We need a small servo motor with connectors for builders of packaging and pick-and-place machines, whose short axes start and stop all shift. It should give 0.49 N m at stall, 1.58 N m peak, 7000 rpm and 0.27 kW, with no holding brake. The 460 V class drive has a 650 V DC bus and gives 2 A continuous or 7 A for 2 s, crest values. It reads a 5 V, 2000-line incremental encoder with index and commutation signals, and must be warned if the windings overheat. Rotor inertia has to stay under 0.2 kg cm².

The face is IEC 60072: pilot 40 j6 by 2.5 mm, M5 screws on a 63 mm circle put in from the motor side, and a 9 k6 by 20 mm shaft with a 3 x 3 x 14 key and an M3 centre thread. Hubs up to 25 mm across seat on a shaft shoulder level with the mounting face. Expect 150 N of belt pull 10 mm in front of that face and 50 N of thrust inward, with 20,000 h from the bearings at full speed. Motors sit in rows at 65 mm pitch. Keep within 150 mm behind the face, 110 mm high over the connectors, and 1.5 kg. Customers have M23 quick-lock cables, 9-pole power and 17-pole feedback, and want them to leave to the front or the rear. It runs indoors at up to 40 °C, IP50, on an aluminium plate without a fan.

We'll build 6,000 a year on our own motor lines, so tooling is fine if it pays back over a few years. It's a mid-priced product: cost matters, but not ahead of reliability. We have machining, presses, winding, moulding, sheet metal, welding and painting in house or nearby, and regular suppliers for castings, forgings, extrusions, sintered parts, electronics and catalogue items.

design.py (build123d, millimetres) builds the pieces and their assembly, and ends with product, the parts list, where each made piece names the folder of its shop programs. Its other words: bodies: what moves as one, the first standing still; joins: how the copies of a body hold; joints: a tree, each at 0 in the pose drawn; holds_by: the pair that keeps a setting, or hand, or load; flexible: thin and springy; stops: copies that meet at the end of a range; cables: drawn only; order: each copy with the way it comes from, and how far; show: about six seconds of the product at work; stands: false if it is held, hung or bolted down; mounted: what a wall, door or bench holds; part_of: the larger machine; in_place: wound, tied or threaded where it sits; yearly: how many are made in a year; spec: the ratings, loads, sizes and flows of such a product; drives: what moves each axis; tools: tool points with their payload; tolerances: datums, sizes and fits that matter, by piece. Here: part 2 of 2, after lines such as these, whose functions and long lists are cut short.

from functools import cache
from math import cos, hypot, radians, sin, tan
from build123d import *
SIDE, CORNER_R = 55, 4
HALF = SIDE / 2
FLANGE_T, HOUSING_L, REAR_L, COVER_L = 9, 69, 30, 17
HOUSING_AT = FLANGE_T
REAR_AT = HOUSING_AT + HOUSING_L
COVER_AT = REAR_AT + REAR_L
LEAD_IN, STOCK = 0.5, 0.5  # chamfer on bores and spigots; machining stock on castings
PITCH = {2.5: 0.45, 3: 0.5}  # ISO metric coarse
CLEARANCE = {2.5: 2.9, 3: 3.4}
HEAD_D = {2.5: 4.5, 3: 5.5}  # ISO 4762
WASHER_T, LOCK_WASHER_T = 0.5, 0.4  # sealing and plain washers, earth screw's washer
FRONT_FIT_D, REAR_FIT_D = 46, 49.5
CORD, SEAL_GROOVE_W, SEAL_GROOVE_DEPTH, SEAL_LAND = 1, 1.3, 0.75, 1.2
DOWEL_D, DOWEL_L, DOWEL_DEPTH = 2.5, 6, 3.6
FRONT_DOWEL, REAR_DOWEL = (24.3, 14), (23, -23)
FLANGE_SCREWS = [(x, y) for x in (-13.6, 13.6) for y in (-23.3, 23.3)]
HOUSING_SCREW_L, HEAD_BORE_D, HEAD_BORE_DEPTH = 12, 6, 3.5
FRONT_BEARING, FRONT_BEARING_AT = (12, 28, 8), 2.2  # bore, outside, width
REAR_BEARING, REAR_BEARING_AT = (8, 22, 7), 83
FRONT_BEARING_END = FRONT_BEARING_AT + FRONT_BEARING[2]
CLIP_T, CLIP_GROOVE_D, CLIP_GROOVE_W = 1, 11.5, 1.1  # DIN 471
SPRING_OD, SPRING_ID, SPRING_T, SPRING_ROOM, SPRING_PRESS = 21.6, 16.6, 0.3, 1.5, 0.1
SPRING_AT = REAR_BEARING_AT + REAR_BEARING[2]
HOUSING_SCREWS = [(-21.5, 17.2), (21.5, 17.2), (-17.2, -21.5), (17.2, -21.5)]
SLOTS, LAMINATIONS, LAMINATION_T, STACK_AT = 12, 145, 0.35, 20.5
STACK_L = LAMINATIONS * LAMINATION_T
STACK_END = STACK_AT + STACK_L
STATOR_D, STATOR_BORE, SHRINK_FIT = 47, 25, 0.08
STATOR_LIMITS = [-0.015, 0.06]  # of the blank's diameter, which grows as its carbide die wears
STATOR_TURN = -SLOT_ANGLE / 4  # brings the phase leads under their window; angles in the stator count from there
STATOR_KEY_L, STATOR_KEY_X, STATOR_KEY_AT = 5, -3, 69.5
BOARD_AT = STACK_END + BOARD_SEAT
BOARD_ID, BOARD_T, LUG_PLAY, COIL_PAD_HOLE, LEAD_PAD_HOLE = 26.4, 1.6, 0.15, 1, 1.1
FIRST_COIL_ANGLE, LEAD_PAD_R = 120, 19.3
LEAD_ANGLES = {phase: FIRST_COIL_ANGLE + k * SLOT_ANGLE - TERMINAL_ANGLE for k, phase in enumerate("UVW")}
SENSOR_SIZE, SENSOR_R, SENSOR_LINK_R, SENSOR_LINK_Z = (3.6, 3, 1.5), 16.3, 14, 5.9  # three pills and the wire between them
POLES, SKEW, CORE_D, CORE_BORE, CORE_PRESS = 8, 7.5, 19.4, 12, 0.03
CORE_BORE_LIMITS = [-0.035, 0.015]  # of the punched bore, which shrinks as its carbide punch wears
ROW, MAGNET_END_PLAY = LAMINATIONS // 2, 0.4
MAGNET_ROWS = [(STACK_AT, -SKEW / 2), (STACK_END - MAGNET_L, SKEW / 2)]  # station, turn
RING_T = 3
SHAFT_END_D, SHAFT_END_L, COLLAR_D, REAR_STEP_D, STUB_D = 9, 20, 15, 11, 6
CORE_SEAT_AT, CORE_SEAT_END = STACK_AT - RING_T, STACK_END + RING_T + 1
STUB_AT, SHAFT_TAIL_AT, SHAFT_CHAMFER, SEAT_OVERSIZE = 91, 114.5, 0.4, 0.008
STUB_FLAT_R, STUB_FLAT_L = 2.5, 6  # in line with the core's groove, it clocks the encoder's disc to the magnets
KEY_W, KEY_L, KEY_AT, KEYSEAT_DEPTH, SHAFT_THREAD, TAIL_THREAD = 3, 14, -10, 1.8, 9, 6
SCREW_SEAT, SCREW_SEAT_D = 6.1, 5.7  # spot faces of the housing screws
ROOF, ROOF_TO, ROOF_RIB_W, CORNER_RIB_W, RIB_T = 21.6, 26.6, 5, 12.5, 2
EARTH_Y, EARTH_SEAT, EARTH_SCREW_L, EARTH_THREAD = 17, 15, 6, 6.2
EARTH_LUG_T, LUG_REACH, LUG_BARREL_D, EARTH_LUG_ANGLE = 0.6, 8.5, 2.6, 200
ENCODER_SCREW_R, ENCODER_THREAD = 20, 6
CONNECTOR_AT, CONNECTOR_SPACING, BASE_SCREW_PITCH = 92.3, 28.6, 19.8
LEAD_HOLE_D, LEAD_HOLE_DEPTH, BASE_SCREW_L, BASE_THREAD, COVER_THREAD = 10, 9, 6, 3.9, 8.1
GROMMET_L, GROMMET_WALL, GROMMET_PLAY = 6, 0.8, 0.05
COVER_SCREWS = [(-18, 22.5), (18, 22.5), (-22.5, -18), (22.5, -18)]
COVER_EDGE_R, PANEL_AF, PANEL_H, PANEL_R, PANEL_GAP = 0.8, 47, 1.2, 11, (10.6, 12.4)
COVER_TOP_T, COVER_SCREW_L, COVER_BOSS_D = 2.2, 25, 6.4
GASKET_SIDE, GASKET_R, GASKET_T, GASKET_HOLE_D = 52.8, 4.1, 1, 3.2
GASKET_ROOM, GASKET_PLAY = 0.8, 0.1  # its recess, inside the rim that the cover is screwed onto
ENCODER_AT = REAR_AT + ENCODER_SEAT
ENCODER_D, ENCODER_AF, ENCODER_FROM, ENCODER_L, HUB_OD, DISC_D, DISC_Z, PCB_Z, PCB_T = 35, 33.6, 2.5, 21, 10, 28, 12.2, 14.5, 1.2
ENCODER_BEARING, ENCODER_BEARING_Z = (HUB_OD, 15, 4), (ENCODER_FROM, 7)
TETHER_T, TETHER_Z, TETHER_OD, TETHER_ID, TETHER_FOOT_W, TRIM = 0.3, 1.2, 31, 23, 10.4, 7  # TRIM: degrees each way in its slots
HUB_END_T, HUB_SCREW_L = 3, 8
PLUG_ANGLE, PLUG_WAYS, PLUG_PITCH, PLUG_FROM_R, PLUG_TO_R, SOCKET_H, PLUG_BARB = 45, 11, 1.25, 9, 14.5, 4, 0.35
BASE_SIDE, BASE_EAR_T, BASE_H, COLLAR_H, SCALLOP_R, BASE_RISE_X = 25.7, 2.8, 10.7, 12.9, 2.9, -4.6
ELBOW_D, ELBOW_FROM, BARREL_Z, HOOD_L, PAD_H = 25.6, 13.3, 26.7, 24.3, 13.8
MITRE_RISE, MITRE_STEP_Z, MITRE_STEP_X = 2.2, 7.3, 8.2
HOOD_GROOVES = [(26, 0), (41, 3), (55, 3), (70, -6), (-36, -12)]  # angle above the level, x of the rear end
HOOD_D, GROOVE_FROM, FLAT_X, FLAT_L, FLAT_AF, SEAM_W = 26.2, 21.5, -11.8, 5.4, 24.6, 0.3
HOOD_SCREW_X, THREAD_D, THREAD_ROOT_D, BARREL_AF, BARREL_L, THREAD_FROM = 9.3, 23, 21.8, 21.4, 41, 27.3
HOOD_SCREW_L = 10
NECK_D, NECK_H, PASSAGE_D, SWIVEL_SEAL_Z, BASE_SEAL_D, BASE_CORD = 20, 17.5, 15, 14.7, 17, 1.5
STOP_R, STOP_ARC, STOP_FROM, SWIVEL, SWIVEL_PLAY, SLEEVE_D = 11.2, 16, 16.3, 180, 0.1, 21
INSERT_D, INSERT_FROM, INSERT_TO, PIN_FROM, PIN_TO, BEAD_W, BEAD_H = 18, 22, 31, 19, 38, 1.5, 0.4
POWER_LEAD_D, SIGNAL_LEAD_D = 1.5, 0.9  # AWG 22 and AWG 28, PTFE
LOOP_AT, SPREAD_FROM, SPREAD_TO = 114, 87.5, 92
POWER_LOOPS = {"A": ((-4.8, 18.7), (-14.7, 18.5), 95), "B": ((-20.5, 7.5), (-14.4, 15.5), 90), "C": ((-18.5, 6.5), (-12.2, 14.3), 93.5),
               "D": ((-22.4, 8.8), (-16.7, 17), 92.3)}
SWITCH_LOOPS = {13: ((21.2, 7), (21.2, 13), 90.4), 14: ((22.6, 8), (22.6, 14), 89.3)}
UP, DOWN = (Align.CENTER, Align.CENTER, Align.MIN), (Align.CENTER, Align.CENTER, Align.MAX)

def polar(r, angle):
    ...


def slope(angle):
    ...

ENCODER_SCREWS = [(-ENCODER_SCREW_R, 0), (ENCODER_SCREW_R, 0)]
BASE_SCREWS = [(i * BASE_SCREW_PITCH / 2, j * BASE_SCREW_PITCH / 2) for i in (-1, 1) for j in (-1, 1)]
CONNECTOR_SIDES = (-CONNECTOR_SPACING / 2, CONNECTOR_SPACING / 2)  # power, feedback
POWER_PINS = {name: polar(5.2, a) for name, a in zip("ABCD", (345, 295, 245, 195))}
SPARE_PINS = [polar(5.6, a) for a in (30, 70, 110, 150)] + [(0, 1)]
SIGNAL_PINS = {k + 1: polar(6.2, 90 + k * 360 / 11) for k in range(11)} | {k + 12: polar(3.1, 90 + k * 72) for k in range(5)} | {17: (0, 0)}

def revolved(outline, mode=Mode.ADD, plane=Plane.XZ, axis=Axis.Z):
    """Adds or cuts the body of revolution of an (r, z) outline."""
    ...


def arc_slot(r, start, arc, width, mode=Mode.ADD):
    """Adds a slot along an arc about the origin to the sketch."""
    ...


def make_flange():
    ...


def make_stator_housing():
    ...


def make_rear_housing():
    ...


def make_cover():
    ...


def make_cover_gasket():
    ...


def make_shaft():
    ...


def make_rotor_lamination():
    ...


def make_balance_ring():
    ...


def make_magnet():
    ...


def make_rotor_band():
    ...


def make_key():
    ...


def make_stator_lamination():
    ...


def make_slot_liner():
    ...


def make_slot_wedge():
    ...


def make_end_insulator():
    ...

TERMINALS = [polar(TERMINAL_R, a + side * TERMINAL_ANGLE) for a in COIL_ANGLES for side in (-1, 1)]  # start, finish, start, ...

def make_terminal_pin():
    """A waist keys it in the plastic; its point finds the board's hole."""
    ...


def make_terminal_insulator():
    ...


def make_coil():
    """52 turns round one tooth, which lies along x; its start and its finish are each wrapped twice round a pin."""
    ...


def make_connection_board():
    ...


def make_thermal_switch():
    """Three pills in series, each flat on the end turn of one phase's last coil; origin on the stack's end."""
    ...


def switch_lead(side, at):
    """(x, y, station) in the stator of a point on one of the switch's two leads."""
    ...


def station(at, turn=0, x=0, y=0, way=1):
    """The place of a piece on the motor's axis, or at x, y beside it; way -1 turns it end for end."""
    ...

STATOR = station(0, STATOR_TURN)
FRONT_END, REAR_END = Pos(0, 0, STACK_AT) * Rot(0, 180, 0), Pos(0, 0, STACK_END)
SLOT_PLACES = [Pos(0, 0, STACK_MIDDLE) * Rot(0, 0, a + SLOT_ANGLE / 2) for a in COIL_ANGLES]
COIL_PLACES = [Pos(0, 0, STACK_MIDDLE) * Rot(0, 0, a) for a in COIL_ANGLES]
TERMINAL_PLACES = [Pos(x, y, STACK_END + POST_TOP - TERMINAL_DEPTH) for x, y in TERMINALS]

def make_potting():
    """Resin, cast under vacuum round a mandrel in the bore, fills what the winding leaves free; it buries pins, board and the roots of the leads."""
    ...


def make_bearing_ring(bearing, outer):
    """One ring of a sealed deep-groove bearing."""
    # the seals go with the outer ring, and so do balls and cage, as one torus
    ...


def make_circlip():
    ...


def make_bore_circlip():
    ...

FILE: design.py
def make_wave_spring():
    """Three waves, drawn a little into the bearing and the seat that they press on."""
    rise = (SPRING_ROOM - SPRING_T) / 2
    rims = [Edge.make_spline([Vector(*polar(d / 2, a), rise + (rise + SPRING_PRESS) * cos(radians(3 * a))) for a in range(0, 360, 15)], periodic=True)
            for d in (SPRING_ID, SPRING_OD)]
    with BuildPart() as spring:
        add(Solid.extrude(Face.make_surface_from_curves(*rims), (0, 0, SPRING_T)))
    return spring.part


def make_o_ring(bore, cord):
    with BuildPart() as ring:
        Torus((bore + cord) / 2, cord / 2)
    return ring.part


def shank_outline(size, length):
    tip = 0.12 * size
    return [(0, -length), (size / 2 - tip, -length), (size / 2, tip - length), (size / 2, 0)]


def make_socket_screw(size, length):
    """ISO 4762"""
    head_d, key = HEAD_D[size], size - 0.5
    with BuildPart() as screw:
        revolved([*shank_outline(size, length), (head_d / 2, 0), (head_d / 2, 0.9 * size), (head_d / 2 - 0.09 * size, size), (0, size)])
        with BuildSketch(Plane.XY.offset(size)):
            RegularPolygon(key / 2, 6, major_radius=False)
        extrude(amount=-0.55 * size, mode=Mode.SUBTRACT)
    return screw.part


def make_pan_screw(length):
    """ISO 7045 M3"""
    head_r, head_h = 2.8, 2.4
    with BuildPart() as screw:
        with BuildSketch(Plane.XZ):
            with BuildLine():
                Polyline((0, head_h), *shank_outline(3, length), (head_r, 0), (head_r, 1.1))
                RadiusArc((head_r, 1.1), (2.2, 1.9), -0.9)
                RadiusArc((2.2, 1.9), (0, head_h), -5.1)
            make_face()
        revolve(axis=Axis.Z)
        for plane in (Plane.XZ, Plane.YZ):
            with BuildSketch(plane):
                Polygon((-0.4, 0.7), (0.4, 0.7), (1.7, head_h + 0.1), (-1.7, head_h + 0.1), align=None)
            extrude(amount=0.35, both=True, mode=Mode.SUBTRACT)
    return screw.part


def make_dowel(d, length):
    with BuildPart() as dowel:
        Cylinder(d / 2, length, align=UP)
        chamfer(dowel.edges().filter_by(GeomType.CIRCLE), d / 10)
    return dowel.part


def make_washer(bore, outside, thickness):
    with BuildPart() as washer:
        Cylinder(outside / 2, thickness, align=UP)
        Hole(bore / 2)
    return washer.part


def make_earth_lug():
    with BuildPart() as lug:
        with BuildSketch():
            Circle(2.75)
            Rectangle(LUG_REACH, 2.4, align=(Align.MIN, Align.CENTER))
            Circle(1.6, mode=Mode.SUBTRACT)
        extrude(amount=EARTH_LUG_T)
        with BuildSketch(Plane.YZ.offset(LUG_REACH)):
            with Locations((0, LUG_BARREL_D / 2)):
                Circle(LUG_BARREL_D / 2)
        extrude(amount=-4)
    return lug.part


def make_lead_grommet():
    """Lines the hole under a connector; origin on the connector face."""
    r, bore = LEAD_HOLE_D / 2 - GROMMET_PLAY, LEAD_HOLE_D / 2 - GROMMET_WALL
    with BuildPart() as grommet:
        revolved([(bore, -GROMMET_L), (r - (GROMMET_L - LEAD_IN) * slope(2), -GROMMET_L), (r, -LEAD_IN), (r, 0), (r + 1.5, 0), (r + 1.5, 1), (bore + 0.6, 1), (bore, 0.4)])
    return grommet.part


# ======== Encoder: a bought hollow-shaft unit

PLUG_W = (PLUG_WAYS + 0.6) * PLUG_PITCH
SOCKET_Z = PCB_Z + PCB_T


def make_encoder_housing():
    r, inner, hole, seat, floor = ENCODER_D / 2, ENCODER_D / 2 - 1.5, HUB_OD / 2 + 0.5, ENCODER_BEARING[1] / 2, ENCODER_FROM + 1.5
    first_end, second, top = ENCODER_BEARING_Z[0] + ENCODER_BEARING[2], ENCODER_BEARING_Z[1], ENCODER_BEARING_Z[1] + ENCODER_BEARING[2]
    with BuildPart() as housing:
        revolved([(seat, ENCODER_FROM), (r, ENCODER_FROM), (r, ENCODER_L - 0.6), (r - 0.6, ENCODER_L), (hole + 1, ENCODER_L), (hole + 1, ENCODER_L - 1),
                  (inner, ENCODER_L - 1), (inner, PCB_Z), (inner - 0.7, PCB_Z), (inner - 0.7, floor), (seat + 1.3, floor), (seat + 1.3, top), (seat, top),
                  (seat, second), (seat - 0.6, second), (seat - 0.6, first_end), (seat, first_end)])
        # flats let the tether's screws and washers pass
        Box(ENCODER_AF, ENCODER_D + 1, ENCODER_L, align=UP, mode=Mode.INTERSECT)
        # two studs carry the tether, square to its feet
        with Locations(*[(0, side * (TETHER_OD + TETHER_ID) / 4, ENCODER_FROM) for side in (-1, 1)]):
            Cylinder(1.8, ENCODER_FROM - TETHER_Z - TETHER_T, align=DOWN)
            Cylinder(0.8, ENCODER_FROM - TETHER_Z, align=DOWN)
        # lamp and lens under the disc, opposite the plug
        with Locations(Rot(0, 0, PLUG_ANGLE + 180) * Pos(12, 0, floor)):
            Cylinder(2.5, DISC_Z - floor - 1, align=UP)
        with Locations(Rot(0, 0, PLUG_ANGLE) * Pos(PLUG_FROM_R - 1.2, 0, SOCKET_Z)):
            Box(r, PLUG_W + 2, ENCODER_L, align=(Align.MIN, Align.CENTER, Align.MIN), mode=Mode.SUBTRACT)
    return housing.part


def make_encoder_tether():
    """A ring of spring strip on two cranked feet: stiff against turning, it follows the shaft 0.5 along the axis."""
    knee, toe = TETHER_OD / 2 + 0.2, ENCODER_SCREW_R + 3.2
    underside = [(TETHER_ID / 2, TETHER_Z), (knee, TETHER_Z), (knee + TETHER_Z, 0), (toe, 0)]
    with BuildPart(mode=Mode.PRIVATE) as foot:
        with BuildSketch(Plane.XZ):
            Polygon(*underside, *[(x + 0.4 * TETHER_T * (0 < k < 3), z + TETHER_T) for k, (x, z) in enumerate(underside)][::-1], align=None)
        extrude(amount=TETHER_FOOT_W / 2, both=True)
        with BuildSketch():
            arc_slot(ENCODER_SCREW_R, -TRIM, 2 * TRIM, 2.7)
        extrude(amount=TETHER_T, mode=Mode.SUBTRACT)
    with BuildPart() as tether:
        with BuildSketch(Plane.XY.offset(TETHER_Z)):
            Circle(TETHER_OD / 2)
            Circle(TETHER_ID / 2, mode=Mode.SUBTRACT)
            with PolarLocations((TETHER_OD + TETHER_ID) / 4, 2, 90):
                Circle(0.8, mode=Mode.SUBTRACT)
        extrude(amount=TETHER_T)
        with PolarLocations(0, 2):
            add(foot.part)
    return tether.part


def make_encoder_board():
    with BuildPart() as board:
        Cylinder(ENCODER_D / 2 - 1.5, PCB_T, align=UP)
        Hole(HUB_OD / 2 + 0.5)
        with Locations(Rot(0, 0, PLUG_ANGLE + 180) * Pos(11.5, 0, 0)):
            Box(6, 7, PCB_Z - DISC_Z - 1.1, align=DOWN)  # detector array, 0.1 over the disc
        with Locations(*[Rot(0, 0, PLUG_ANGLE + a) * Pos(10.5, 0, PCB_T) for a in (110, 250)]):
            Box(4, 10, 1.5, align=UP)  # line drivers
    return board.part


def make_encoder_socket():
    with BuildPart() as socket:
        with Locations((PLUG_FROM_R - 1, 0, 0)):
            Box(PLUG_TO_R - PLUG_FROM_R, PLUG_W + 1.6, SOCKET_H, align=(Align.MIN, Align.CENTER, Align.MIN))
        add(make_encoder_plug(), mode=Mode.SUBTRACT)
    return socket.part


def make_encoder_plug():
    with BuildPart() as plug:
        with Locations((PLUG_FROM_R, 0, SOCKET_H / 2)):
            Box(PLUG_TO_R - PLUG_FROM_R, PLUG_W, SOCKET_H - 1.4, align=(Align.MIN, Align.CENTER, Align.CENTER))
            with Locations((0, PLUG_W / 4, 0)):
                Box(PLUG_TO_R - PLUG_FROM_R, 1.2, SOCKET_H / 2, align=(Align.MIN, Align.CENTER, Align.MIN))  # key
        # a detent on each side, ramped both ways
        with BuildSketch(Plane.XY.offset(SOCKET_H / 2)):
            with Locations(((PLUG_FROM_R + PLUG_TO_R) / 2, 0)):
                Polygon(*[(x, side * y) for side in (1, -1) for x, y in [(-1.2, PLUG_W / 2), (0, PLUG_W / 2 + PLUG_BARB), (0.4, PLUG_W / 2)][::side]], align=None)
        extrude(amount=0.8, both=True)
    return plug.part


def make_encoder_hub():
    r, bore, floor = HUB_OD / 2, STUB_D / 2, SHAFT_TAIL_AT - ENCODER_AT
    start, top, collar = ENCODER_FROM - 0.8, ENCODER_BEARING_Z[1] + ENCODER_BEARING[2], HUB_OD / 2 + 0.7
    with BuildPart() as hub:
        revolved([(bore + 0.4, start), (collar, start), (collar, ENCODER_FROM), (r, ENCODER_FROM), (r, top), (collar, top), (collar, top + 0.4),
                  (r + 2.5, top + 0.4), (r + 2.5, DISC_Z), (r, DISC_Z), (r, floor + HUB_END_T), (CLEARANCE[3] / 2, floor + HUB_END_T),
                  (CLEARANCE[3] / 2, floor), (bore, floor), (bore, start + 0.4)])
        # the flat in the bore, with its lead-in
        with BuildSketch(Plane.YZ):
            flat, entry = STUB_FLAT_R + 0.02, floor - STUB_FLAT_L + 1
            Polygon((flat, floor), (flat, entry + 1), (bore + 0.1, entry), (bore + 0.1, floor), align=None)
        extrude(amount=bore, both=True)
    return hub.part


def make_encoder_disc():
    with BuildPart() as disc:
        Cylinder(DISC_D / 2, 1, align=UP)
        Hole(HUB_OD / 2)
    return disc.part


# ======== Connectors: bought units

def along_barrel(outline, mode=Mode.ADD):
    """A body of revolution about the barrel's axis, from (distance toward the mouth, r)."""
    return revolved(outline, mode, Plane((0, 0, BARREL_Z), (-1, 0, 0), (0, 1, 0)), Axis((0, 0, BARREL_Z), (1, 0, 0)))


def sector(r, start, arc):
    """Adds a sector of a disc to the sketch."""
    with BuildLine(mode=Mode.PRIVATE) as outline:
        rim = CenterArc((0, 0), r, start, arc)
        Polyline(rim @ 1, (0, 0), rim @ 0)
    make_face(outline.line.edges())


def make_connector_base():
    neck, groove, scallop = NECK_D / 2, BASE_SEAL_D / 2, BASE_SCREW_PITCH / 2 - SCALLOP_R
    seal_from, seal_to = SWIVEL_SEAL_Z - SEAL_GROOVE_W / 2, SWIVEL_SEAL_Z + SEAL_GROOVE_W / 2
    with BuildPart() as base:
        with BuildSketch():
            RectangleRounded(BASE_SIDE, BASE_SIDE, SCALLOP_R)
        extrude(amount=COLLAR_H)
        # the square stands as high as the collar under the barrel, and steps down behind
        with Locations((BASE_RISE_X, 0, BASE_H)):
            Box(BASE_SIDE, 2 * BASE_SIDE, COLLAR_H, align=(Align.MIN, Align.CENTER, Align.MIN), mode=Mode.SUBTRACT)
        revolved([(0, BASE_H), (BASE_SIDE / 2 - 0.45, BASE_H), (BASE_SIDE / 2 - 0.45, COLLAR_H), (neck, COLLAR_H), (neck, seal_from),
                  (neck - SEAL_GROOVE_DEPTH, seal_from), (neck - SEAL_GROOVE_DEPTH, seal_to), (neck, seal_to), (neck, STOP_FROM),
                  (neck - 1, STOP_FROM), (neck - 1, NECK_H), (0, NECK_H)])
        # scallops over the screw seats, their upright edges bevelled
        with BuildSketch(Plane.XY.offset(BASE_EAR_T)):
            with GridLocations(2 * scallop + 10, 2 * scallop + 10, 2, 2):
                RectangleRounded(10, 10, SCALLOP_R)
        extrude(amount=COLLAR_H, mode=Mode.SUBTRACT)
        chamfer([e for e in base.edges().filter_by(Axis.Z) if e.length > 5 and abs(max(abs(e.center().X), abs(e.center().Y)) - BASE_SIDE / 2) < 0.01], 0.35)
        # the rear corners of the walls are bevelled at the top
        for side in (-1, 1):
            for x, y in ((scallop, BASE_SIDE / 2), (BASE_SIDE / 2, scallop)):
                with Locations(Plane((x, side * y, BASE_H), z_dir=(1, side, 1.2)).offset(-0.8)):
                    Box(3.4, 3.4, 0.9, align=UP, mode=Mode.SUBTRACT)
        with Locations(*BASE_SCREWS):
            Hole(1.35)
        Hole(PASSAGE_D / 2)
        revolved([(groove, 0), (groove + 2, 0), (groove + 2, 0.75 * BASE_CORD), (groove, 0.75 * BASE_CORD)], Mode.SUBTRACT)
    return base.part


def make_swivel_ring():
    """Holds the elbow on the neck; the side that its lug is set to gives the way that the elbow swings."""
    with BuildPart() as ring:
        with BuildSketch(Plane.XY.offset(STOP_FROM)):
            Circle(NECK_D / 2 + 0.5)
            sector(STOP_R, 180 - STOP_ARC / 2, STOP_ARC)
            Circle(NECK_D / 2 - 1, mode=Mode.SUBTRACT)
        extrude(amount=NECK_H - STOP_FROM)
    return ring.part


def above_mitre():
    """All that lies on the hood's side of the stepped mitre joint."""
    low, knee = -ELBOW_D, MITRE_STEP_Z - MITRE_RISE
    with BuildPart() as room:
        with BuildSketch(Plane.XZ):
            with Locations((0, BARREL_Z)):
                Polygon((low, low + MITRE_RISE), (knee, MITRE_STEP_Z), (MITRE_STEP_X, MITRE_STEP_Z), (MITRE_STEP_X + 8, MITRE_STEP_Z + 7),
                        (MITRE_STEP_X + 8, ELBOW_D), (low, ELBOW_D), align=None)
        extrude(amount=ELBOW_D, both=True)
    return room.part


def beaded(start, end, r):
    """(distance, r) along a round with a retaining bead in its middle."""
    middle = (start + end) / 2
    return [(start, r), (middle - BEAD_W / 2, r), (middle - BEAD_W / 2, r + BEAD_H), (middle + BEAD_W / 2, r + BEAD_H), (middle + BEAD_W / 2, r), (end, r)]


def cut_lead_way():
    with Locations((0, 0, ELBOW_FROM)):
        Cylinder(PASSAGE_D / 2, BARREL_Z + 8 - ELBOW_FROM, align=UP, mode=Mode.SUBTRACT)
    along_barrel([(-2, 0), (-2, INSERT_D / 2), (PIN_FROM, INSERT_D / 2), *beaded(PIN_FROM, HOOD_L, SLEEVE_D / 2), (HOOD_L, 0)], Mode.SUBTRACT)


def hood_screw_outline():
    return [(0, -HOOD_SCREW_L), (1.25, -HOOD_SCREW_L), (1.25, -1.6), (2.4, -0.45), (2.4, -0.15), (0, -0.15)]


HOOD_SCREW_PLACE = Pos(HOOD_SCREW_X, 0, BARREL_Z + PAD_H)


def make_hood_screw():
    with BuildPart() as screw:
        revolved(hood_screw_outline())
        with BuildSketch():
            Circle(0.85)
            with PolarLocations(0.9, 6):
                Circle(0.3)
        extrude(amount=-1.3, mode=Mode.SUBTRACT)
    return screw.part


def cut_hood_screw_hole():
    with BuildPart() as hole:
        revolved(hood_screw_outline()[:4] + [(2.7, -0.45), (2.7, 1), (0, 1)])
    add(HOOD_SCREW_PLACE * hole.part, mode=Mode.SUBTRACT)


def make_connector_elbow():
    r, bore = ELBOW_D / 2, (NECK_D + SWIVEL_PLAY) / 2
    with BuildPart() as back_panel:
        with BuildSketch(Plane.XZ):
            with BuildLine():
                sweep_line = Spline((1.6, -1), (3, -4), (8.2, -9), (r + 0.5, -15))
                Polyline(sweep_line @ 1, (r + 0.5, r), (1.6, r), sweep_line @ 0)
            make_face()
        extrude(amount=r + 1, both=True)
        with BuildSketch(Plane.XY.offset(-r - 1)):
            with BuildLine():
                back = ThreePointArc((MITRE_STEP_X, -9.1), (r - 0.3, 0), (MITRE_STEP_X, 9.1))
                Polyline(back @ 1, (MITRE_STEP_X - 0.5, 10), (1, r + 0.2), (1, -r - 0.2), (MITRE_STEP_X - 0.5, -10), back @ 0)
            make_face()
        extrude(amount=3 * r, mode=Mode.SUBTRACT)
    with BuildPart() as elbow:
        revolved([(0, ELBOW_FROM), (r - 0.4, ELBOW_FROM), (r, ELBOW_FROM + 0.4), (r, BARREL_Z + r), (0, BARREL_Z + r)])
        along_barrel([(5, 0), (5, r - 0.2), (HOOD_L, r - 0.2), (HOOD_L, 0)])
        add([above_mitre(), Pos(0, 0, BARREL_Z) * back_panel.part], mode=Mode.SUBTRACT)
        cut_lead_way()
        cut_hood_screw_hole()
        # swivel bore, the groove of the swivel ring, and the track of its stop
        revolved([(0, ELBOW_FROM), (bore, ELBOW_FROM), (bore, STOP_FROM), (bore + 0.5, STOP_FROM), (bore + 0.5, NECK_H), (0, NECK_H)], Mode.SUBTRACT)
        with BuildSketch(Plane.XY.offset(STOP_FROM)):
            sector(STOP_R + SWIVEL_PLAY, -STOP_ARC / 2, SWIVEL + STOP_ARC)
        extrude(amount=NECK_H - STOP_FROM, mode=Mode.SUBTRACT)
    return elbow.part


def make_connector_hood():
    r = HOOD_D / 2
    with BuildPart() as hood:
        along_barrel([(-r - 1, 0), (-r - 1, r), (15.5, r), (HOOD_L - 1.2, r - 0.3), (HOOD_L, r - 1.1), (HOOD_L, 0)])
        # the screw's pad blends out of the round
        for z, nose, nose_w, tail_w in ((MITRE_STEP_Z - 1, -9, 8.5, 13.5), (PAD_H, -6, 4.2, 6.2)):
            with BuildSketch(Plane.XY.offset(BARREL_Z + z)):
                Polygon((nose, -nose_w), (r + 1, -tail_w), (r + 1, tail_w), (nose, nose_w), align=None)
        loft()
        with BuildSketch():
            with Locations((-HOOD_L, 0)):
                SlotCenterToCenter(2 * HOOD_L, HOOD_D + 0.1)
        extrude(amount=2 * BARREL_Z, mode=Mode.INTERSECT)
        # the die's seam runs along each side
        with BuildSketch(Plane.XY.offset(BARREL_Z)):
            Polygon(*[(x, side * (y + SEAM_W / 3)) for side in (1, -1) for x, y in [(0, r), (-15.5, r), (1.2 - HOOD_L, r - 0.3)][::side]], align=None)
        extrude(amount=SEAM_W / 2, both=True)
        add(above_mitre(), mode=Mode.INTERSECT)
        # grip grooves, spanner flats and the arrow that shows where the key is
        for angle, end in HOOD_GROOVES:
            for a in (angle, 180 - angle):
                y, z = polar(r - 0.55, a)
                with BuildSketch(Plane(((end - GROOVE_FROM) / 2, y, BARREL_Z + z), (1, 0, 0), (0, y, z))):
                    SlotOverall(end + GROOVE_FROM, 0.7)
                extrude(amount=1.6, taper=-35, mode=Mode.SUBTRACT)
        for side in (-1, 1):
            with BuildSketch(Plane((FLAT_X, side * FLAT_AF / 2, BARREL_Z), (1, 0, 0), (0, side, 0))):
                RectangleRounded(FLAT_L, 12, 1.5)
            extrude(amount=2, taper=-30, mode=Mode.SUBTRACT)
        with BuildSketch(Plane.XY.offset(BARREL_Z + r - 0.5)):
            Polygon((-22, 0), (-18, -1.5), (-18, 1.5), align=None)
        extrude(amount=1, mode=Mode.SUBTRACT)
        cut_lead_way()
        cut_hood_screw_hole()
    return hood.part


def make_barrel(turns):
    """M23 x 1, interrupted for quick-lock plugs."""
    crest, root = THREAD_D / 2, THREAD_ROOT_D / 2
    thread = [(THREAD_FROM + k + dx, r) for k in range(turns) for dx, r in ((0.1, root), (0.45, crest), (0.55, crest), (0.9, root))]
    with BuildPart() as barrel:
        along_barrel([(PIN_FROM, INSERT_D / 2), *beaded(PIN_FROM, HOOD_L, SLEEVE_D / 2), (HOOD_L, crest + 0.3), (THREAD_FROM - 1, crest + 0.3),
                      (THREAD_FROM - 0.5, root), *thread, (BARREL_L - 0.5, root), (BARREL_L, root - 0.5), (BARREL_L, INSERT_D / 2 + 0.7),
                      (INSERT_TO, INSERT_D / 2 + 0.7), *beaded(INSERT_FROM, INSERT_TO, INSERT_D / 2)[:0:-1]])
        with BuildSketch(Plane((-THREAD_FROM, 0, BARREL_Z), (0, -1, 0), (-1, 0, 0))):
            for angle in (45, 135, 270):
                sector(THREAD_D, angle - 9, 18)
            Circle(root - 0.1, mode=Mode.SUBTRACT)
            with GridLocations(BARREL_AF + 4, 0, 2, 1):
                Rectangle(4, 12)
        extrude(amount=BARREL_L - THREAD_FROM, mode=Mode.SUBTRACT)
        with Locations((-INSERT_TO, 0, BARREL_Z + INSERT_D / 2)):
            Box(BARREL_L - INSERT_TO - 1, 1.8, 1.6, align=(Align.MAX, Align.CENTER, Align.CENTER))  # key
    return barrel.part


def pin_place(y, z):
    return Pos(-PIN_FROM, y, BARREL_Z + z) * Rot(0, -90, 0)


def make_insert(pins):
    """pins: (y, z, diameter)"""
    with BuildPart() as insert:
        along_barrel([(INSERT_FROM, 0), *beaded(INSERT_FROM, INSERT_TO, INSERT_D / 2), (INSERT_TO, 0)])
        add([pin_place(y, z) * make_pin(d) for y, z, d in pins], mode=Mode.SUBTRACT)
    return insert.part


def make_pin(d):
    crimp, length = INSERT_FROM - PIN_FROM, PIN_TO - PIN_FROM
    with BuildPart() as pin:
        shank = [(r, z) for z, r in beaded(crimp, INSERT_TO - PIN_FROM, d / 2)[:-1]]
        revolved([(0, 0), (d / 2 + BEAD_H, 0), (d / 2 + BEAD_H, crimp), *shank, (d / 2, length - d / 2), (d / 5, length), (0, length)])
    return pin.part


# ======== Leads

def beside_axis(at, x, y):
    return Vector(at, x, HALF + y)


def lead(d, colour, corners, elbow, side, pin):
    """A wire through the corners, then up a connector's neck to its pin; every bend has a radius of at least 3.2 d."""
    top = Vector(CONNECTOR_AT + 0.5 * pin[1], side + pin[0], SIDE + BARREL_Z + pin[1])
    corners = [*corners, Vector(corners[-1].X, corners[-1].Y, SIDE), top, Vector(CONNECTOR_AT - PIN_FROM, top.Y, top.Z)]
    ways = [(b - a).normalized() for a, b in zip(corners, corners[1:])]
    points = [(corners[0], ways[0])]
    for corner, before, after in zip(corners[1:], ways, ways[1:]):
        reach = max(3.2 * d * slope(before.get_angle(after) / 2), d)
        points += [(corner - before * reach, before), (corner + after * reach, after)]
    points.append((corners[-1], ways[-1]))
    return {"d": d, "finish": f"{colour} plastic", "through": [[elbow if k >= len(points) - 3 else "frame", [round(c, 2) for c in point], [round(c, 3) for c in way]]
                                                              for k, (point, way) in enumerate(points)]}


def loop(out, back, rise):
    return [beside_axis(LOOP_AT, *out), beside_axis(LOOP_AT, *back), beside_axis(rise, *back)]


def power_leads():
    pads = [polar(LEAD_PAD_R, angle + STATOR_TURN) for angle in LEAD_ANGLES.values()]
    starts = [[beside_axis(BOARD_AT + BOARD_T, *pad), beside_axis(SPREAD_FROM, *pad), beside_axis(SPREAD_TO, *POWER_LOOPS[pin][0])] for pad, pin in zip(pads, "ABC")]
    lug_at, (x, y) = REAR_AT + EARTH_SEAT + LUG_BARREL_D / 2, polar(LUG_REACH, EARTH_LUG_ANGLE)
    starts.append([beside_axis(lug_at, x, EARTH_Y + y), beside_axis(lug_at, *POWER_LOOPS["D"][0])])
    return [lead(POWER_LEAD_D, colour, start + loop(*POWER_LOOPS[pin]), "power elbow", CONNECTOR_SIDES[0], POWER_PINS[pin])
            for colour, start, pin in zip(("brown", "black", "blue", "green"), starts, "ABCD")]


def switch_leads():
    leads, side = [], CONNECTOR_SIDES[1]
    for way, (pin, (out, back, rise)) in zip((-1, 1), SWITCH_LOOPS.items()):
        root, bend = [switch_lead(way, at).rotate(Axis.Z, STATOR_TURN) for at in (STACK_END + SENSOR_LINK_Z, SPREAD_FROM + way * 0.6)]
        route = [beside_axis(root.Z, root.X, root.Y), beside_axis(bend.Z, bend.X, bend.Y), beside_axis(bend.Z, *out), *loop(out, back, rise),
                 beside_axis(rise, side + way * 0.6, ROOF - 3)]
        leads.append(lead(SIGNAL_LEAD_D, "white", route, "feedback elbow", side, SIGNAL_PINS[pin]))
    return leads


def encoder_leads():
    side, plug_at = CONNECTOR_SIDES[1], ENCODER_AT + SOCKET_Z + SOCKET_H / 2
    colours = {1: "black", 2: "grey", 3: "red", 4: "pink", 5: "#2fa7a0", 6: "white", 9: "orange", 10: "brown", 15: "blue", 16: "yellow", 17: "violet"}
    leads = []
    for k, pin in enumerate(sorted(colours, key=lambda p: -SIGNAL_PINS[p][0])):
        across = (k - (PLUG_WAYS - 1) / 2) * PLUG_PITCH
        out, turn = [Vector(r, across).rotate(Axis.Z, PLUG_ANGLE) for r in (PLUG_TO_R, ENCODER_D / 2 + 1.8)]
        route = [beside_axis(plug_at, out.X, out.Y), beside_axis(plug_at, turn.X, turn.Y), beside_axis(ENCODER_AT + 8, turn.X, turn.Y),
                 beside_axis(CONNECTOR_AT + 0.3 + k % 2, *polar(ENCODER_D / 2 + 1.3, 41 + 1.9 * across))]
        leads.append(lead(SIGNAL_LEAD_D, colours[pin], route, "feedback elbow", side, SIGNAL_PINS[pin]))
    return leads


# ======== Assembly

if __name__ == "__main__":
    stator_lamination, rotor_lamination, magnet, ring = make_stator_lamination(), make_rotor_lamination(), make_magnet(), make_balance_ring()
    liner, wedge, coil, terminal, dowel = make_slot_liner(), make_slot_wedge(), make_coil(), make_terminal_pin(), make_dowel(DOWEL_D, DOWEL_L)
    housing_screw, cover_screw, base_screw = make_socket_screw(3, HOUSING_SCREW_L), make_pan_screw(COVER_SCREW_L), make_socket_screw(2.5, BASE_SCREW_L)
    housing_washer, encoder_washer = make_washer(3.1, HEAD_D[3], WASHER_T), make_washer(2.7, 5, WASHER_T)
    encoder_inner, encoder_outer = make_bearing_ring(ENCODER_BEARING, False), make_bearing_ring(ENCODER_BEARING, True)
    base_seal, swivel_seal = make_o_ring(BASE_SEAL_D, BASE_CORD), make_o_ring(NECK_D - 2 * SEAL_GROOVE_DEPTH, CORD)
    base, swivel_ring, elbow, hood, hood_screw = make_connector_base(), make_swivel_ring(), make_connector_elbow(), make_connector_hood(), make_hood_screw()
    power_pin, spare_pin, signal_pin, grommet = make_pin(2), make_pin(1), make_pin(1), make_lead_grommet()
    power, feedback = connectors = [Pos(CONNECTOR_AT, side, SIDE) for side in CONNECTOR_SIDES]
    seal_in = SEAL_LAND + SEAL_GROOVE_W / 2
    packs = [station(STACK_AT + k * LAMINATION_T, -SKEW / 2) if k < ROW else station(STACK_AT + (k + 1) * LAMINATION_T, SKEW / 2, way=-1) for k in range(LAMINATIONS)]

    assembly = Compound(children=[
        station(HOUSING_AT) * make_stator_housing(),  # Stator housing-1
        station(0) * make_flange(),  # Flange-1
        station(REAR_AT) * make_rear_housing(),  # Rear housing-1
        station(COVER_AT) * make_cover(),  # Cover-1
        *[STATOR * Pos(0, 0, STACK_AT + k * LAMINATION_T) * stator_lamination for k in range(LAMINATIONS)],  # Stator lamination
        STATOR * FRONT_END * make_end_insulator(),  # End insulator-1
        STATOR * REAR_END * make_terminal_insulator(),  # Terminal insulator-1
        *[STATOR * place * terminal for place in TERMINAL_PLACES],  # Terminal pin
        *[STATOR * place * liner for place in SLOT_PLACES],  # Slot liner
        *[STATOR * place * wedge for place in SLOT_PLACES],  # Slot wedge
        *[STATOR * place * coil for place in COIL_PLACES],  # Coil
        STATOR * REAR_END * make_thermal_switch(),  # Thermal switch-1
        STATOR * Pos(0, 0, BOARD_AT) * make_connection_board(),  # Connection board-1
        STATOR * make_potting(),  # Potting-1
        station(0) * make_shaft(),  # Shaft-1
        station(KEY_AT, y=SHAFT_END_D / 2 - KEYSEAT_DEPTH) * make_key(),  # Key-1
        *[station(at) * ring for at in (CORE_SEAT_AT, STACK_END)],  # Balance ring
        *[place * rotor_lamination for place in packs],  # Rotor lamination
        *[station(at, turn + k * 360 / POLES) * magnet for at, turn in MAGNET_ROWS for k in range(POLES)],  # Magnet
        station(STACK_AT) * make_rotor_band(),  # Rotor band-1
        station(FRONT_BEARING_AT) * make_bearing_ring(FRONT_BEARING, False),  # Front bearing inner ring-1
        station(FRONT_BEARING_AT) * make_bearing_ring(FRONT_BEARING, True),  # Front bearing outer ring-1
        station(REAR_BEARING_AT) * make_bearing_ring(REAR_BEARING, False),  # Rear bearing inner ring-1
        station(REAR_BEARING_AT) * make_bearing_ring(REAR_BEARING, True),  # Rear bearing outer ring-1
        station(FRONT_BEARING_END) * make_bore_circlip(),  # Bore circlip-1
        station(FRONT_BEARING_AT - CLIP_T) * make_circlip(),  # Circlip-1

        station(SPRING_AT) * make_wave_spring(),  # Wave spring-1
        *[station(HEAD_BORE_DEPTH, 0, *p, -1) * housing_screw for p in FLANGE_SCREWS],  # Flange screw
        *[station(REAR_AT + SCREW_SEAT, 0, *p) * housing_washer for p in HOUSING_SCREWS],  # Housing screw washer
        *[station(REAR_AT + SCREW_SEAT + WASHER_T, 0, *p) * housing_screw for p in HOUSING_SCREWS],  # Housing screw
        *[station(COVER_AT + COVER_L, 0, *p) * cover_screw for p in COVER_SCREWS],  # Cover screw
        *[station(at - DOWEL_L / 2, 0, *p) * dowel for at, p in ((HOUSING_AT, FRONT_DOWEL), (REAR_AT, REAR_DOWEL))],  # Dowel
        Pos(STATOR_KEY_AT, STATOR_KEY_X, 0) * make_dowel(DOWEL_D, STATOR_KEY_L),  # Stator key-1
        station(HOUSING_AT + seal_in) * make_o_ring(FRONT_FIT_D - 2 * SEAL_GROOVE_DEPTH, CORD),  # Flange seal-1
        station(REAR_AT - seal_in) * make_o_ring(REAR_FIT_D - 2 * SEAL_GROOVE_DEPTH, CORD),  # Housing seal-1
        station(COVER_AT - (GASKET_ROOM + GASKET_T) / 2) * make_cover_gasket(),  # Cover gasket-1
        station(REAR_AT + EARTH_SEAT, EARTH_LUG_ANGLE, y=EARTH_Y) * make_earth_lug(),  # Earth lug-1
        station(REAR_AT + EARTH_SEAT + EARTH_LUG_T, y=EARTH_Y) * make_washer(3.2, 6, LOCK_WASHER_T),  # Earth lock washer-1
        station(REAR_AT + EARTH_SEAT + EARTH_LUG_T + LOCK_WASHER_T, y=EARTH_Y) * make_pan_screw(EARTH_SCREW_L),  # Earth screw-1
        station(ENCODER_AT) * make_encoder_housing(),  # Encoder housing-1
        station(ENCODER_AT) * make_encoder_tether(),  # Encoder tether-1
        *[station(ENCODER_AT + z) * encoder_inner for z in ENCODER_BEARING_Z],  # Encoder bearing inner ring
        *[station(ENCODER_AT + z) * encoder_outer for z in ENCODER_BEARING_Z],  # Encoder bearing outer ring
        station(ENCODER_AT + PCB_Z) * make_encoder_board(),  # Encoder board-1
        station(ENCODER_AT + SOCKET_Z, PLUG_ANGLE) * make_encoder_socket(),  # Encoder socket-1
        station(ENCODER_AT) * make_encoder_hub(),  # Encoder hub-1
        station(ENCODER_AT + DISC_Z) * make_encoder_disc(),  # Encoder disc-1
        station(ENCODER_AT + SOCKET_Z, PLUG_ANGLE) * make_encoder_plug(),  # Encoder plug-1
        *[station(ENCODER_AT + TETHER_T, 0, *p) * encoder_washer for p in ENCODER_SCREWS],  # Encoder washer
        *[station(ENCODER_AT + TETHER_T + WASHER_T, 0, *p) * base_screw for p in ENCODER_SCREWS],  # Encoder screw
        station(SHAFT_TAIL_AT + HUB_END_T) * make_socket_screw(3, HUB_SCREW_L),  # Hub screw-1
        *[place * base for place in connectors],  # Connector base
        *[place * Rot(0, 0, turn) * swivel_ring for place, turn in zip(connectors, (0, SWIVEL))],  # Swivel ring
        *[place * elbow for place in connectors],  # Connector elbow
        *[place * hood for place in connectors],  # Connector hood
        *[place * HOOD_SCREW_PLACE * hood_screw for place in connectors],  # Hood screw
        *[place * Pos(0, 0, SWIVEL_SEAL_Z) * swivel_seal for place in connectors],  # Swivel seal
        *[place * Pos(0, 0, 0.375 * BASE_CORD) * base_seal for place in connectors],  # Base seal
        *[place * grommet for place in connectors],  # Lead grommet
        *[place * Pos(*p, BASE_EAR_T) * base_screw for place in connectors for p in BASE_SCREWS],  # Base screw
        power * make_barrel(12),  # Power barrel-1
        power * make_insert([(*p, 2) for p in POWER_PINS.values()] + [(*p, 1) for p in SPARE_PINS]),  # Power insert-1
        *[power * pin_place(*p) * power_pin for p in POWER_PINS.values()],  # Power pin
        *[power * pin_place(*p) * spare_pin for p in SPARE_PINS],  # Auxiliary pin
        feedback * make_barrel(9),  # Feedback barrel-1
        feedback * make_insert([(*p, 1) for p in SIGNAL_PINS.values()]),  # Feedback insert-1
        *[feedback * pin_place(*p) * signal_pin for p in SIGNAL_PINS.values()],  # Signal pin
    ])


def copies(name, count, first=1):
    return [f"{name}-{k}" for k in range(first, first + count)]


def put(names, way, travel):
    return {"put": names, "from": way, "travel": travel}


FRONT, REAR, ABOVE, BELOW = [-1, 0, 0], [1, 0, 0], [0, 0, 1], [0, 0, -1]
STATOR_STACK, ROTOR_STACK = copies("Stator lamination", LAMINATIONS), copies("Rotor lamination", LAMINATIONS)
ROTOR_PACKS = {"front pack": ROTOR_STACK[:ROW], "rear pack": ROTOR_STACK[ROW:]}
COILS, LINERS, WEDGES, MAGNETS = copies("Coil", SLOTS), copies("Slot liner", SLOTS), copies("Slot wedge", SLOTS), copies("Magnet", 2 * POLES)
MAGNET_WAYS = [[0, *polar(1, turn + k * 360 / POLES)] for _, turn in MAGNET_ROWS for k in range(POLES)]
TERMINAL_PINS = copies("Terminal pin", len(TERMINALS))
POWER_HOOD = ["Connector hood-1", "Power barrel-1", "Power insert-1", *copies("Power pin", len(POWER_PINS)), *copies("Auxiliary pin", len(SPARE_PINS))]
FEEDBACK_HOOD = ["Connector hood-2", "Feedback barrel-1", "Feedback insert-1", *copies("Signal pin", len(SIGNAL_PINS))]
ENCODER_ROTOR = ["Encoder hub-1", "Encoder disc-1", *copies("Encoder bearing inner ring", 2)]
ENCODER = ["Encoder housing-1", "Encoder tether-1", "Encoder board-1", "Encoder socket-1", *copies("Encoder bearing outer ring", 2), *ENCODER_ROTOR]
LOCKED_SCREWS = [("Hub screw", 1, "Shaft-1"), ("Flange screw", 4, "Stator housing-1"), ("Housing screw", 4, "Stator housing-1"),
                 ("Encoder screw", 2, "Rear housing-1"), ("Base screw", 8, "Rear housing-1"), ("Cover screw", 4, "Rear housing-1")]
PAINT = "#17171c paint"
RECEPTACLE = "M23 x 1 right-angle swivel receptacle, quick-lock, with insert and crimp pins (power 9-pole 630 V 14 A; feedback 17-pole)"
OPTICAL_ENCODER = "hollow-shaft optical encoder 35 mm with ball bearings and spring tether, bore 6 with flat, 2000 lines, index and 8-pole commutation set to the flat, 5 V 0.2 A"

product = {
    "name": "AC servo motor, frame 63, 0.27 kW",
    "yearly": 6000,
    "part_of": "machine axis",
    "pieces": {
        "Flange": {"folder": "flange", "material": "aluminium A380", "finish": PAINT},
        "Stator housing": {"folder": "stator_housing", "material": "aluminium 6063-T6", "finish": PAINT},
        "Rear housing": {"folder": "rear_housing", "material": "aluminium A380", "finish": PAINT},
        "Cover": {"folder": "cover", "material": "aluminium A380", "finish": PAINT},
        "Cover gasket": {"folder": "cover_gasket", "material": "rubber NBR", "finish": "black rubber"},
        "Stator lamination": {"folder": "stator_lamination", "material": "electrical steel M270-35A", "finish": "steel"},
        "Rotor lamination": {"folder": "rotor_lamination", "material": "electrical steel M270-35A", "finish": "steel"},
        "End insulator": {"folder": "end_insulator", "material": "PPS-GF40", "finish": "#e6dcb4 plastic"},
        "Terminal insulator": {"folder": "terminal_insulator", "material": "PPS-GF40", "finish": "#e6dcb4 plastic"},
        "Slot liner": {"folder": "slot_liner", "material": "PPSU", "finish": "white plastic"},
        "Slot wedge": {"folder": "slot_wedge", "material": "PPSU", "finish": "white plastic"},
        "Connection board": {"folder": "connection_board", "material": "FR4", "finish": "green plastic"},
        "Shaft": {"folder": "shaft", "material": "steel C45", "finish": "steel"},
        "Balance ring": {"folder": "balance_ring", "material": "brass C360", "finish": "brass"},
        "Terminal pin": {"bought": "coil-former pin 0.7 x 5.7, tinned", "material": "phosphor bronze", "finish": "tin", "grams": 0.02},
        "Coil": {"bought": "enamelled copper winding wire 0.40, grade 2, class H, 6.8 m (52 turns)", "material": "copper", "finish": "copper", "grams": 7.8},
        "Potting": {"bought": "epoxy potting resin, class H", "material": "resin", "finish": "clear", "grams": 23},
        "Thermal switch": {"bought": "triple PTC thermal switch (limit sensor) DIN 44082, 140 C, 30 V, sleeved for 2.5 kV", "finish": "white plastic", "grams": 0.5},
        "Magnet": {"bought": "NdFeB arc magnet N38SH, R9.7 x R11.8 x 24.8, nickel plated", "material": "steel", "finish": "nickel", "grams": 2.85},
        "Rotor band": {"bought": "resin-bonded glass banding tape 0.2", "material": "resin", "finish": "clear", "grams": 1.4},
        "Key": {"bought": "parallel key DIN 6885 A 3 x 3 x 14", "material": "steel", "finish": "steel", "grams": 0.9},
        "Front bearing inner ring": {"bought": "BEARING 6001"},
        "Front bearing outer ring": {"bought": "BEARING 6001"},
        "Rear bearing inner ring": {"bought": "BEARING 608"},
        "Rear bearing outer ring": {"bought": "BEARING 608"},
        "Circlip": {"bought": "circlip DIN 471 12 x 1", "material": "spring steel", "finish": "blackened steel", "grams": 0.5, "flexible": True},
        "Bore circlip": {"bought": "circlip DIN 472 28 x 1.2", "material": "spring steel", "finish": "blackened steel", "grams": 1.8, "flexible": True},
        "Wave spring": {"bought": "wave spring washer 21.6 x 16.6 x 0.3, free height 2.8, 70 N at 1.5", "material": "spring steel", "finish": "blackened steel",
                        "grams": 0.35, "flexible": True},
        "Flange screw": {"bought": "ISO4762 M3x12", "finish": "blackened steel"},
        "Housing screw": {"bought": "ISO4762 M3x12", "finish": "blackened steel"},
        "Cover screw": {"bought": "ISO7045 M3x25", "finish": "blackened steel"},
        "Base screw": {"bought": "ISO4762 M2.5x6", "finish": "blackened steel"},
        "Earth screw": {"bought": "ISO7045 M3x6"},
        "Encoder screw": {"bought": "ISO4762 M2.5x6"},
        "Hub screw": {"bought": "ISO4762 M3x8"},
        "Housing screw washer": {"bought": "soft copper sealing washer M3, 3.1 x 5.5 x 0.5", "material": "copper", "finish": "copper", "grams": 0.07},
        "Earth lock washer": {"bought": "serrated lock washer DIN 6798 A 3.2", "material": "spring steel", "finish": "zinc steel", "grams": 0.05},
        "Encoder washer": {"bought": "washer ISO 7092 2.7 x 5 x 0.5, captive on its screw", "material": "steel", "finish": "zinc steel", "grams": 0.05},
        "Dowel": {"bought": "ISO2338 2.5x6"},
        "Stator key": {"bought": "ISO2338 2.5x5"},
        "Flange seal": {"bought": "ORING 44.5x1", "material": "rubber FKM"},
        "Housing seal": {"bought": "ORING 48x1", "material": "rubber FKM"},
        "Base seal": {"bought": "ORING 17x1.5", "material": "rubber FKM"},
        "Lead grommet": {"bought": "flanged sleeve grommet for a 10 mm hole", "material": "PA6", "finish": "black plastic", "grams": 0.2},
        "Earth lug": {"bought": "crimp ring terminal M3, 0.5 mm2", "material": "copper", "finish": "tin", "grams": 0.4},
        "Encoder housing": {"bought": OPTICAL_ENCODER, "material": "aluminium", "finish": "black paint", "grams": 15},
        "Encoder tether": {"bought": OPTICAL_ENCODER, "material": "stainless spring steel 301", "finish": "steel", "grams": 1.2, "flexible": True},
        "Encoder bearing inner ring": {"bought": OPTICAL_ENCODER, "material": "steel", "finish": "steel", "grams": 0.7},
        "Encoder bearing outer ring": {"bought": OPTICAL_ENCODER, "material": "steel", "finish": "steel", "grams": 1.2},
        "Encoder board": {"bought": OPTICAL_ENCODER, "material": "FR4", "finish": "green plastic", "grams": 3},
        "Encoder socket": {"bought": OPTICAL_ENCODER, "material": "PA6", "finish": "white plastic", "grams": 0.5},
        "Encoder hub": {"bought": OPTICAL_ENCODER, "material": "aluminium", "finish": "aluminium", "grams": 3.5},
        "Encoder disc": {"bought": OPTICAL_ENCODER, "material": "glass", "finish": "clear", "grams": 1.3},
        "Encoder plug": {"bought": "keyed crimp plug, 11 ways, 1.25 pitch, 1 A", "material": "PA6", "finish": "black plastic", "grams": 0.4},
        "Connector base": {"bought": RECEPTACLE, "material": "zinc", "finish": PAINT, "grams": 20},
        "Swivel ring": {"bought": RECEPTACLE, "material": "steel", "finish": "steel", "grams": 1},
        "Connector elbow": {"bought": RECEPTACLE, "material": "zinc", "finish": PAINT, "grams": 17, "threads": [
            {"male": False, "d": 2.5, "pitch": PITCH[2.5], "from": [HOOD_SCREW_X, 0, BARREL_Z + MITRE_STEP_Z], "to": [HOOD_SCREW_X, 0, BARREL_Z + PAD_H - HOOD_SCREW_L]}]},
        "Connector hood": {"bought": RECEPTACLE, "material": "zinc", "finish": PAINT, "grams": 23},
        "Hood screw": {"bought": RECEPTACLE, "material": "steel", "finish": "blackened steel", "grams": 0.4,
                       "threads": [{"male": True, "d": 2.5, "pitch": PITCH[2.5], "from": [0, 0, -2], "to": [0, 0, -HOOD_SCREW_L]}]},
        "Swivel seal": {"bought": RECEPTACLE, "material": "rubber FKM", "finish": "black rubber", "grams": 0.1},
        "Power barrel": {"bought": RECEPTACLE, "material": "zinc", "finish": "nickel", "grams": 13},
        "Feedback barrel": {"bought": RECEPTACLE, "material": "zinc", "finish": "nickel", "grams": 13},
        "Power insert": {"bought": RECEPTACLE, "material": "PBT-GF30 V0", "finish": "grey plastic", "grams": 3},
        "Feedback insert": {"bought": RECEPTACLE, "material": "PBT-GF30 V0", "finish": "grey plastic", "grams": 3},
        "Power pin": {"bought": RECEPTACLE, "material": "brass", "finish": "gold", "grams": 0.5},
        "Auxiliary pin": {"bought": RECEPTACLE, "material": "brass", "finish": "gold", "grams": 0.15},
        "Signal pin": {"bought": RECEPTACLE, "material": "brass", "finish": "gold", "grams": 0.15},
    },
    # the fits that keep the stator tight in its warm housing, and the core and its rings tight on the shaft
    "tolerances": {
        "Stator lamination": {"features": [{"at": [(STATOR_D + SHRINK_FIT) / 2, 0, LAMINATION_T / 2], "size": STATOR_LIMITS}]},
        "Rotor lamination": {"features": [{"at": [CORE_BORE / 2, 0, LAMINATION_T / 2], "size": CORE_BORE_LIMITS}]},
        "Balance ring": {"features": [{"at": [CORE_BORE / 2, 0, RING_T / 2], "size": "JS7"}]},
    },
    "bodies": {
        "frame": ["Stator housing-1"],
        "rotor": ["Shaft-1", "Key-1", *copies("Balance ring", 2), *ROTOR_STACK, *MAGNETS, "Rotor band-1", "Front bearing inner ring-1",
                  "Rear bearing inner ring-1", "Circlip-1", *ENCODER_ROTOR, "Hub screw-1"],
        "power elbow": ["Connector elbow-1", "Hood screw-1", *POWER_HOOD],
        "feedback elbow": ["Connector elbow-2", "Hood screw-2", *FEEDBACK_HOOD],
    },
    "joins": [
        # a shrink fit: the wound stack drops into the housing, which is heated to 180 C
        *[[lamination, "Stator housing-1", "press"] for lamination in STATOR_STACK],
        # the strip's bonding varnish, baked under pressure, makes the stator stack and each rotor pack one block
        *[[lower, upper, "glue"] for stack in (STATOR_STACK, *ROTOR_PACKS.values()) for lower, upper in zip(stack, stack[1:])],
        *[[piece, "Potting-1", "glue"] for piece in (*COILS, *LINERS, *WEDGES, "End insulator-1", "Terminal insulator-1", "Thermal switch-1", "Connection board-1")],
        *[["Thermal switch-1", coil, "glue"] for coil in COILS[-3:]],
        *[["Terminal insulator-1", pin, "overmould"] for pin in TERMINAL_PINS],
        *[[pin, piece, "solder"] for k, pin in enumerate(TERMINAL_PINS) for piece in (COILS[k // 2], "Connection board-1")],
        *[[piece, "Shaft-1", "press"] for piece in (*ROTOR_STACK, *copies("Balance ring", 2), "Key-1", "Front bearing inner ring-1", "Rear bearing inner ring-1")],
        # one bed of epoxy bonds each magnet to its balance ring, to the band, and to all the laminations under it, which are not listed
        *[[magnet, piece, "glue"] for k, magnet in enumerate(MAGNETS) for piece in (f"Balance ring-{k // POLES + 1}", "Rotor band-1")],
        *[[pin, "Stator housing-1", "press"] for pin in ("Dowel-1", "Dowel-2", "Stator key-1")],
        ["Encoder plug-1", "Encoder socket-1", "snap"],
        *[[grommet, "Rear housing-1", "glue"] for grommet in copies("Lead grommet", 2)],  # bedded in silicone
        # medium-strength threadlocker, which a hand tool undoes
        *[[screw, piece, "glue"] for name, count, piece in LOCKED_SCREWS for screw in copies(name, count)],
    ],
    "joints": [
        {"name": "shaft", "type": "hinge", "on": "frame", "moves": "rotor", "at": [FRONT_BEARING_AT + FRONT_BEARING[2] / 2, 0, HALF], "axis": [1, 0, 0]},
        {"name": "power swivel", "type": "hinge", "on": "frame", "moves": "power elbow", "at": [CONNECTOR_AT, CONNECTOR_SIDES[0], SIDE + SWIVEL_SEAL_Z],
         "axis": [0, 0, 1], "range": [0, SWIVEL], "holds_by": ["Swivel seal-1", "Connector elbow-1"]},
        {"name": "feedback swivel", "type": "hinge", "on": "frame", "moves": "feedback elbow", "at": [CONNECTOR_AT, CONNECTOR_SIDES[1], SIDE + SWIVEL_SEAL_Z],
         "axis": [0, 0, 1], "range": [-SWIVEL, 0], "holds_by": ["Swivel seal-2", "Connector elbow-2"]},
    ],
    "stops": [{"joint": joint, "at": at, "between": [f"Connector elbow-{k}", f"Swivel ring-{k}"]}
              for k, joint, end in ((1, "power swivel", SWIVEL), (2, "feedback swivel", -SWIVEL)) for at in (0, end)],
    "drives": [{"joint": "shaft", "by": [STATOR_STACK[ROW // 2], "Magnet-1"], "rated": 0.49, "peak": 1.58, "speed": 7000 * 6, "brake": False}],
    "tools": [{"on": "Shaft-1", "at": [KEY_AT, 0, HALF], "payload_kg": 15}],  # no payload is carried: this is the side load of a pulley on the shaft
    # Supply rails; the drive, with its stop circuit, is in a cabinet of its own:
    #   motor: three phases from the drive's 650 V bus, 460 V rms, 1.8 A crest continuous, 6.1 A peak. Power pins A, B, C (14 A) -> leads U, V, W
    #     -> connection board -> four coils in series in each phase -> star point. Pin D -> earth lead -> lug on bare metal in the rear housing.
    #     The five auxiliary pins (brake F and G among them) are unwired in the brakeless motor.
    #   encoder: 5 V, 0.2 A from the drive on feedback pins 9 and 10; A, B and index pairs return on 1 to 6, commutation on 15 to 17, all by the keyed plug.
    #   thermal switch: one pill on each phase, in series on feedback pins 13 and 14; at 140 C any one goes to high resistance, and the drive cuts the phases.
    #   Fuses, the current limit and the I2t limit that ends a peak after 2 s are the drive's.
    # All leads come with their pins crimped on. Those without a plug lie in a loop beside the encoder, which lets a hood be lifted 30 mm and serves the swivel.
    "cables": power_leads() + switch_leads() + encoder_leads(),
    # laminations are stacked on a mandrel and baked; they are listed one by one
    "order": [
        put(["Stator housing-1"], ABOVE, SIDE),
        put(["Stator key-1"], BELOW, 10),
        {"group": "stator", "steps": [
            *[put([lamination], REAR, 5) for lamination in STATOR_STACK],
            put(LINERS, REAR, STACK_L + 5),
            put(["End insulator-1"], FRONT, 10),
            # the pins stand in the mould, and the insulator is moulded round them
            {"group": "terminals", "steps": [put(TERMINAL_PINS, REAR, 5), put(["Terminal insulator-1"], FRONT, 10)]},
            put(["@terminals"], REAR, 10),
            {"put": COILS, "in_place": "wound"},
            put(WEDGES, FRONT, STACK_L + 10),
            put(["Thermal switch-1"], REAR, 10),
            put(["Connection board-1"], REAR, 10),
            {"put": ["Potting-1"], "in_place": "poured"}]},
        put(["@stator"], REAR, HOUSING_L),
        put(["Dowel-1"], FRONT, 10),
        put(["Dowel-2"], REAR, 10),
        {"group": "rotor with flange", "steps": [
            put(["Shaft-1"], ABOVE, 20),
            put(["Balance ring-1"], REAR, SHAFT_TAIL_AT),
            *[step for name, pack in ROTOR_PACKS.items()
              for step in ({"group": name, "steps": [put([lamination], REAR, 5) for lamination in pack]}, put([f"@{name}"], REAR, SHAFT_TAIL_AT))],
            put(["Balance ring-2"], REAR, SHAFT_TAIL_AT),
            # all pressing on the core is done before the magnets are laid between its ribs
            *[put([magnet], way, 5) for magnet, way in zip(MAGNETS, MAGNET_WAYS)],
            {"put": ["Rotor band-1"], "in_place": "wound"},
            put(["Rear bearing inner ring-1", "Rear bearing outer ring-1"], REAR, 35),
            {"group": "flange", "steps": [
                put(["Flange-1"], ABOVE, SIDE),
                put(["Front bearing inner ring-1", "Front bearing outer ring-1"], REAR, 15),
                put(["Bore circlip-1"], REAR, 10),
                put(["Flange seal-1"], REAR, 5)]},
            # a sleeve through the flange's opening bears on the inner ring
            put(["@flange"], FRONT, 35),
            put(["Circlip-1"], FRONT, 25)]},
        put(["@rotor with flange"], FRONT, SHAFT_TAIL_AT),
        put(copies("Flange screw", 4), FRONT, 20),
        {"group": "rear", "steps": [
            put(["Rear housing-1"], ABOVE, SIDE),
            put(["Housing seal-1"], FRONT, 5),
            put(["Wave spring-1"], FRONT, 20)]},
        put(["@rear"], REAR, 45),
        put(copies("Housing screw washer", 4), REAR, 35),
        put(copies("Housing screw", 4), REAR, 45),
        put(["Earth lug-1"], REAR, 25),
        put(["Earth lock washer-1"], REAR, 25),
        put(["Earth screw-1"], REAR, 30),
        # tab, flat, stator key and dowel bring the commutation tracks within 4 degrees; the tether's slots take up the rest against the back EMF
        put(ENCODER, REAR, 25),
        put(copies("Encoder washer", 2), REAR, 30),
        put(["Hub screw-1", *copies("Encoder screw", 2)], REAR, 30),
        put(copies("Lead grommet", 2), ABOVE, 10),
        put(copies("Base seal", 2), ABOVE, 5),
        *[put([f"Connector base-{k}", f"Swivel ring-{k}", f"Swivel seal-{k}", f"Connector elbow-{k}"], ABOVE, 45) for k in (1, 2)],
        # the screws slide in under the elbows; the hoods close over the leads once their pins are in the inserts
        *[{"put": copies("Base screw", 8)[k::4] + copies("Base screw", 8)[k + 1::4], "path": [[0, 0, BASE_SCREW_L + 0.5], [way * 15, 0, 0], [0, 0, 35]]}
          for k, way in ((0, -1), (2, 1))],
        put(POWER_HOOD, ABOVE, 30),
        put(FEEDBACK_HOOD, ABOVE, 30),
        put(copies("Hood screw", 2), ABOVE, 15),
        put(["Encoder plug-1"], [0, *polar(1, PLUG_ANGLE)], 25),
        put(["Cover gasket-1"], REAR, 20),
        put(["Cover-1"], REAR, 20),
        put(copies("Cover screw", 4), REAR, 30),
        put(["Key-1"], ABOVE, 10),
    ],
    "show": [
        {"move": {"power swivel": 90, "feedback swivel": -90}, "seconds": 1},
        {"move": {"shaft": 1080}, "seconds": 2},
        {"move": {"shaft": 720}, "seconds": 1},
        {"move": {"shaft": 1440}, "seconds": 1.5},
        {"move": {"power swivel": 0, "feedback swivel": 0}, "seconds": 1},
    ],
    "stands": False,
    "mounted": ["Flange-1"],
    "spec": {
        "size": [SHAFT_END_L + COVER_AT + COVER_L + PANEL_H, SIDE, SIDE + BARREL_Z + PAD_H],
        "grams": 1200,
        "volts": 460,
        "watts": 270,
        "ip": 50,
        "mates": [["Flange-1", "PCD 63"], ["Shaft-1", "M3"]],
        "loads": [{"joint": "shaft", "newton_metres": 1.58}, {"on": "Shaft-1", "newtons": 150, "way": [0, 0, -1], "at": [KEY_AT, 0, HALF]},
                  {"on": "Shaft-1", "newtons": 50, "way": REAR, "at": [-SHAFT_END_L, 0, HALF]}],
    },
}
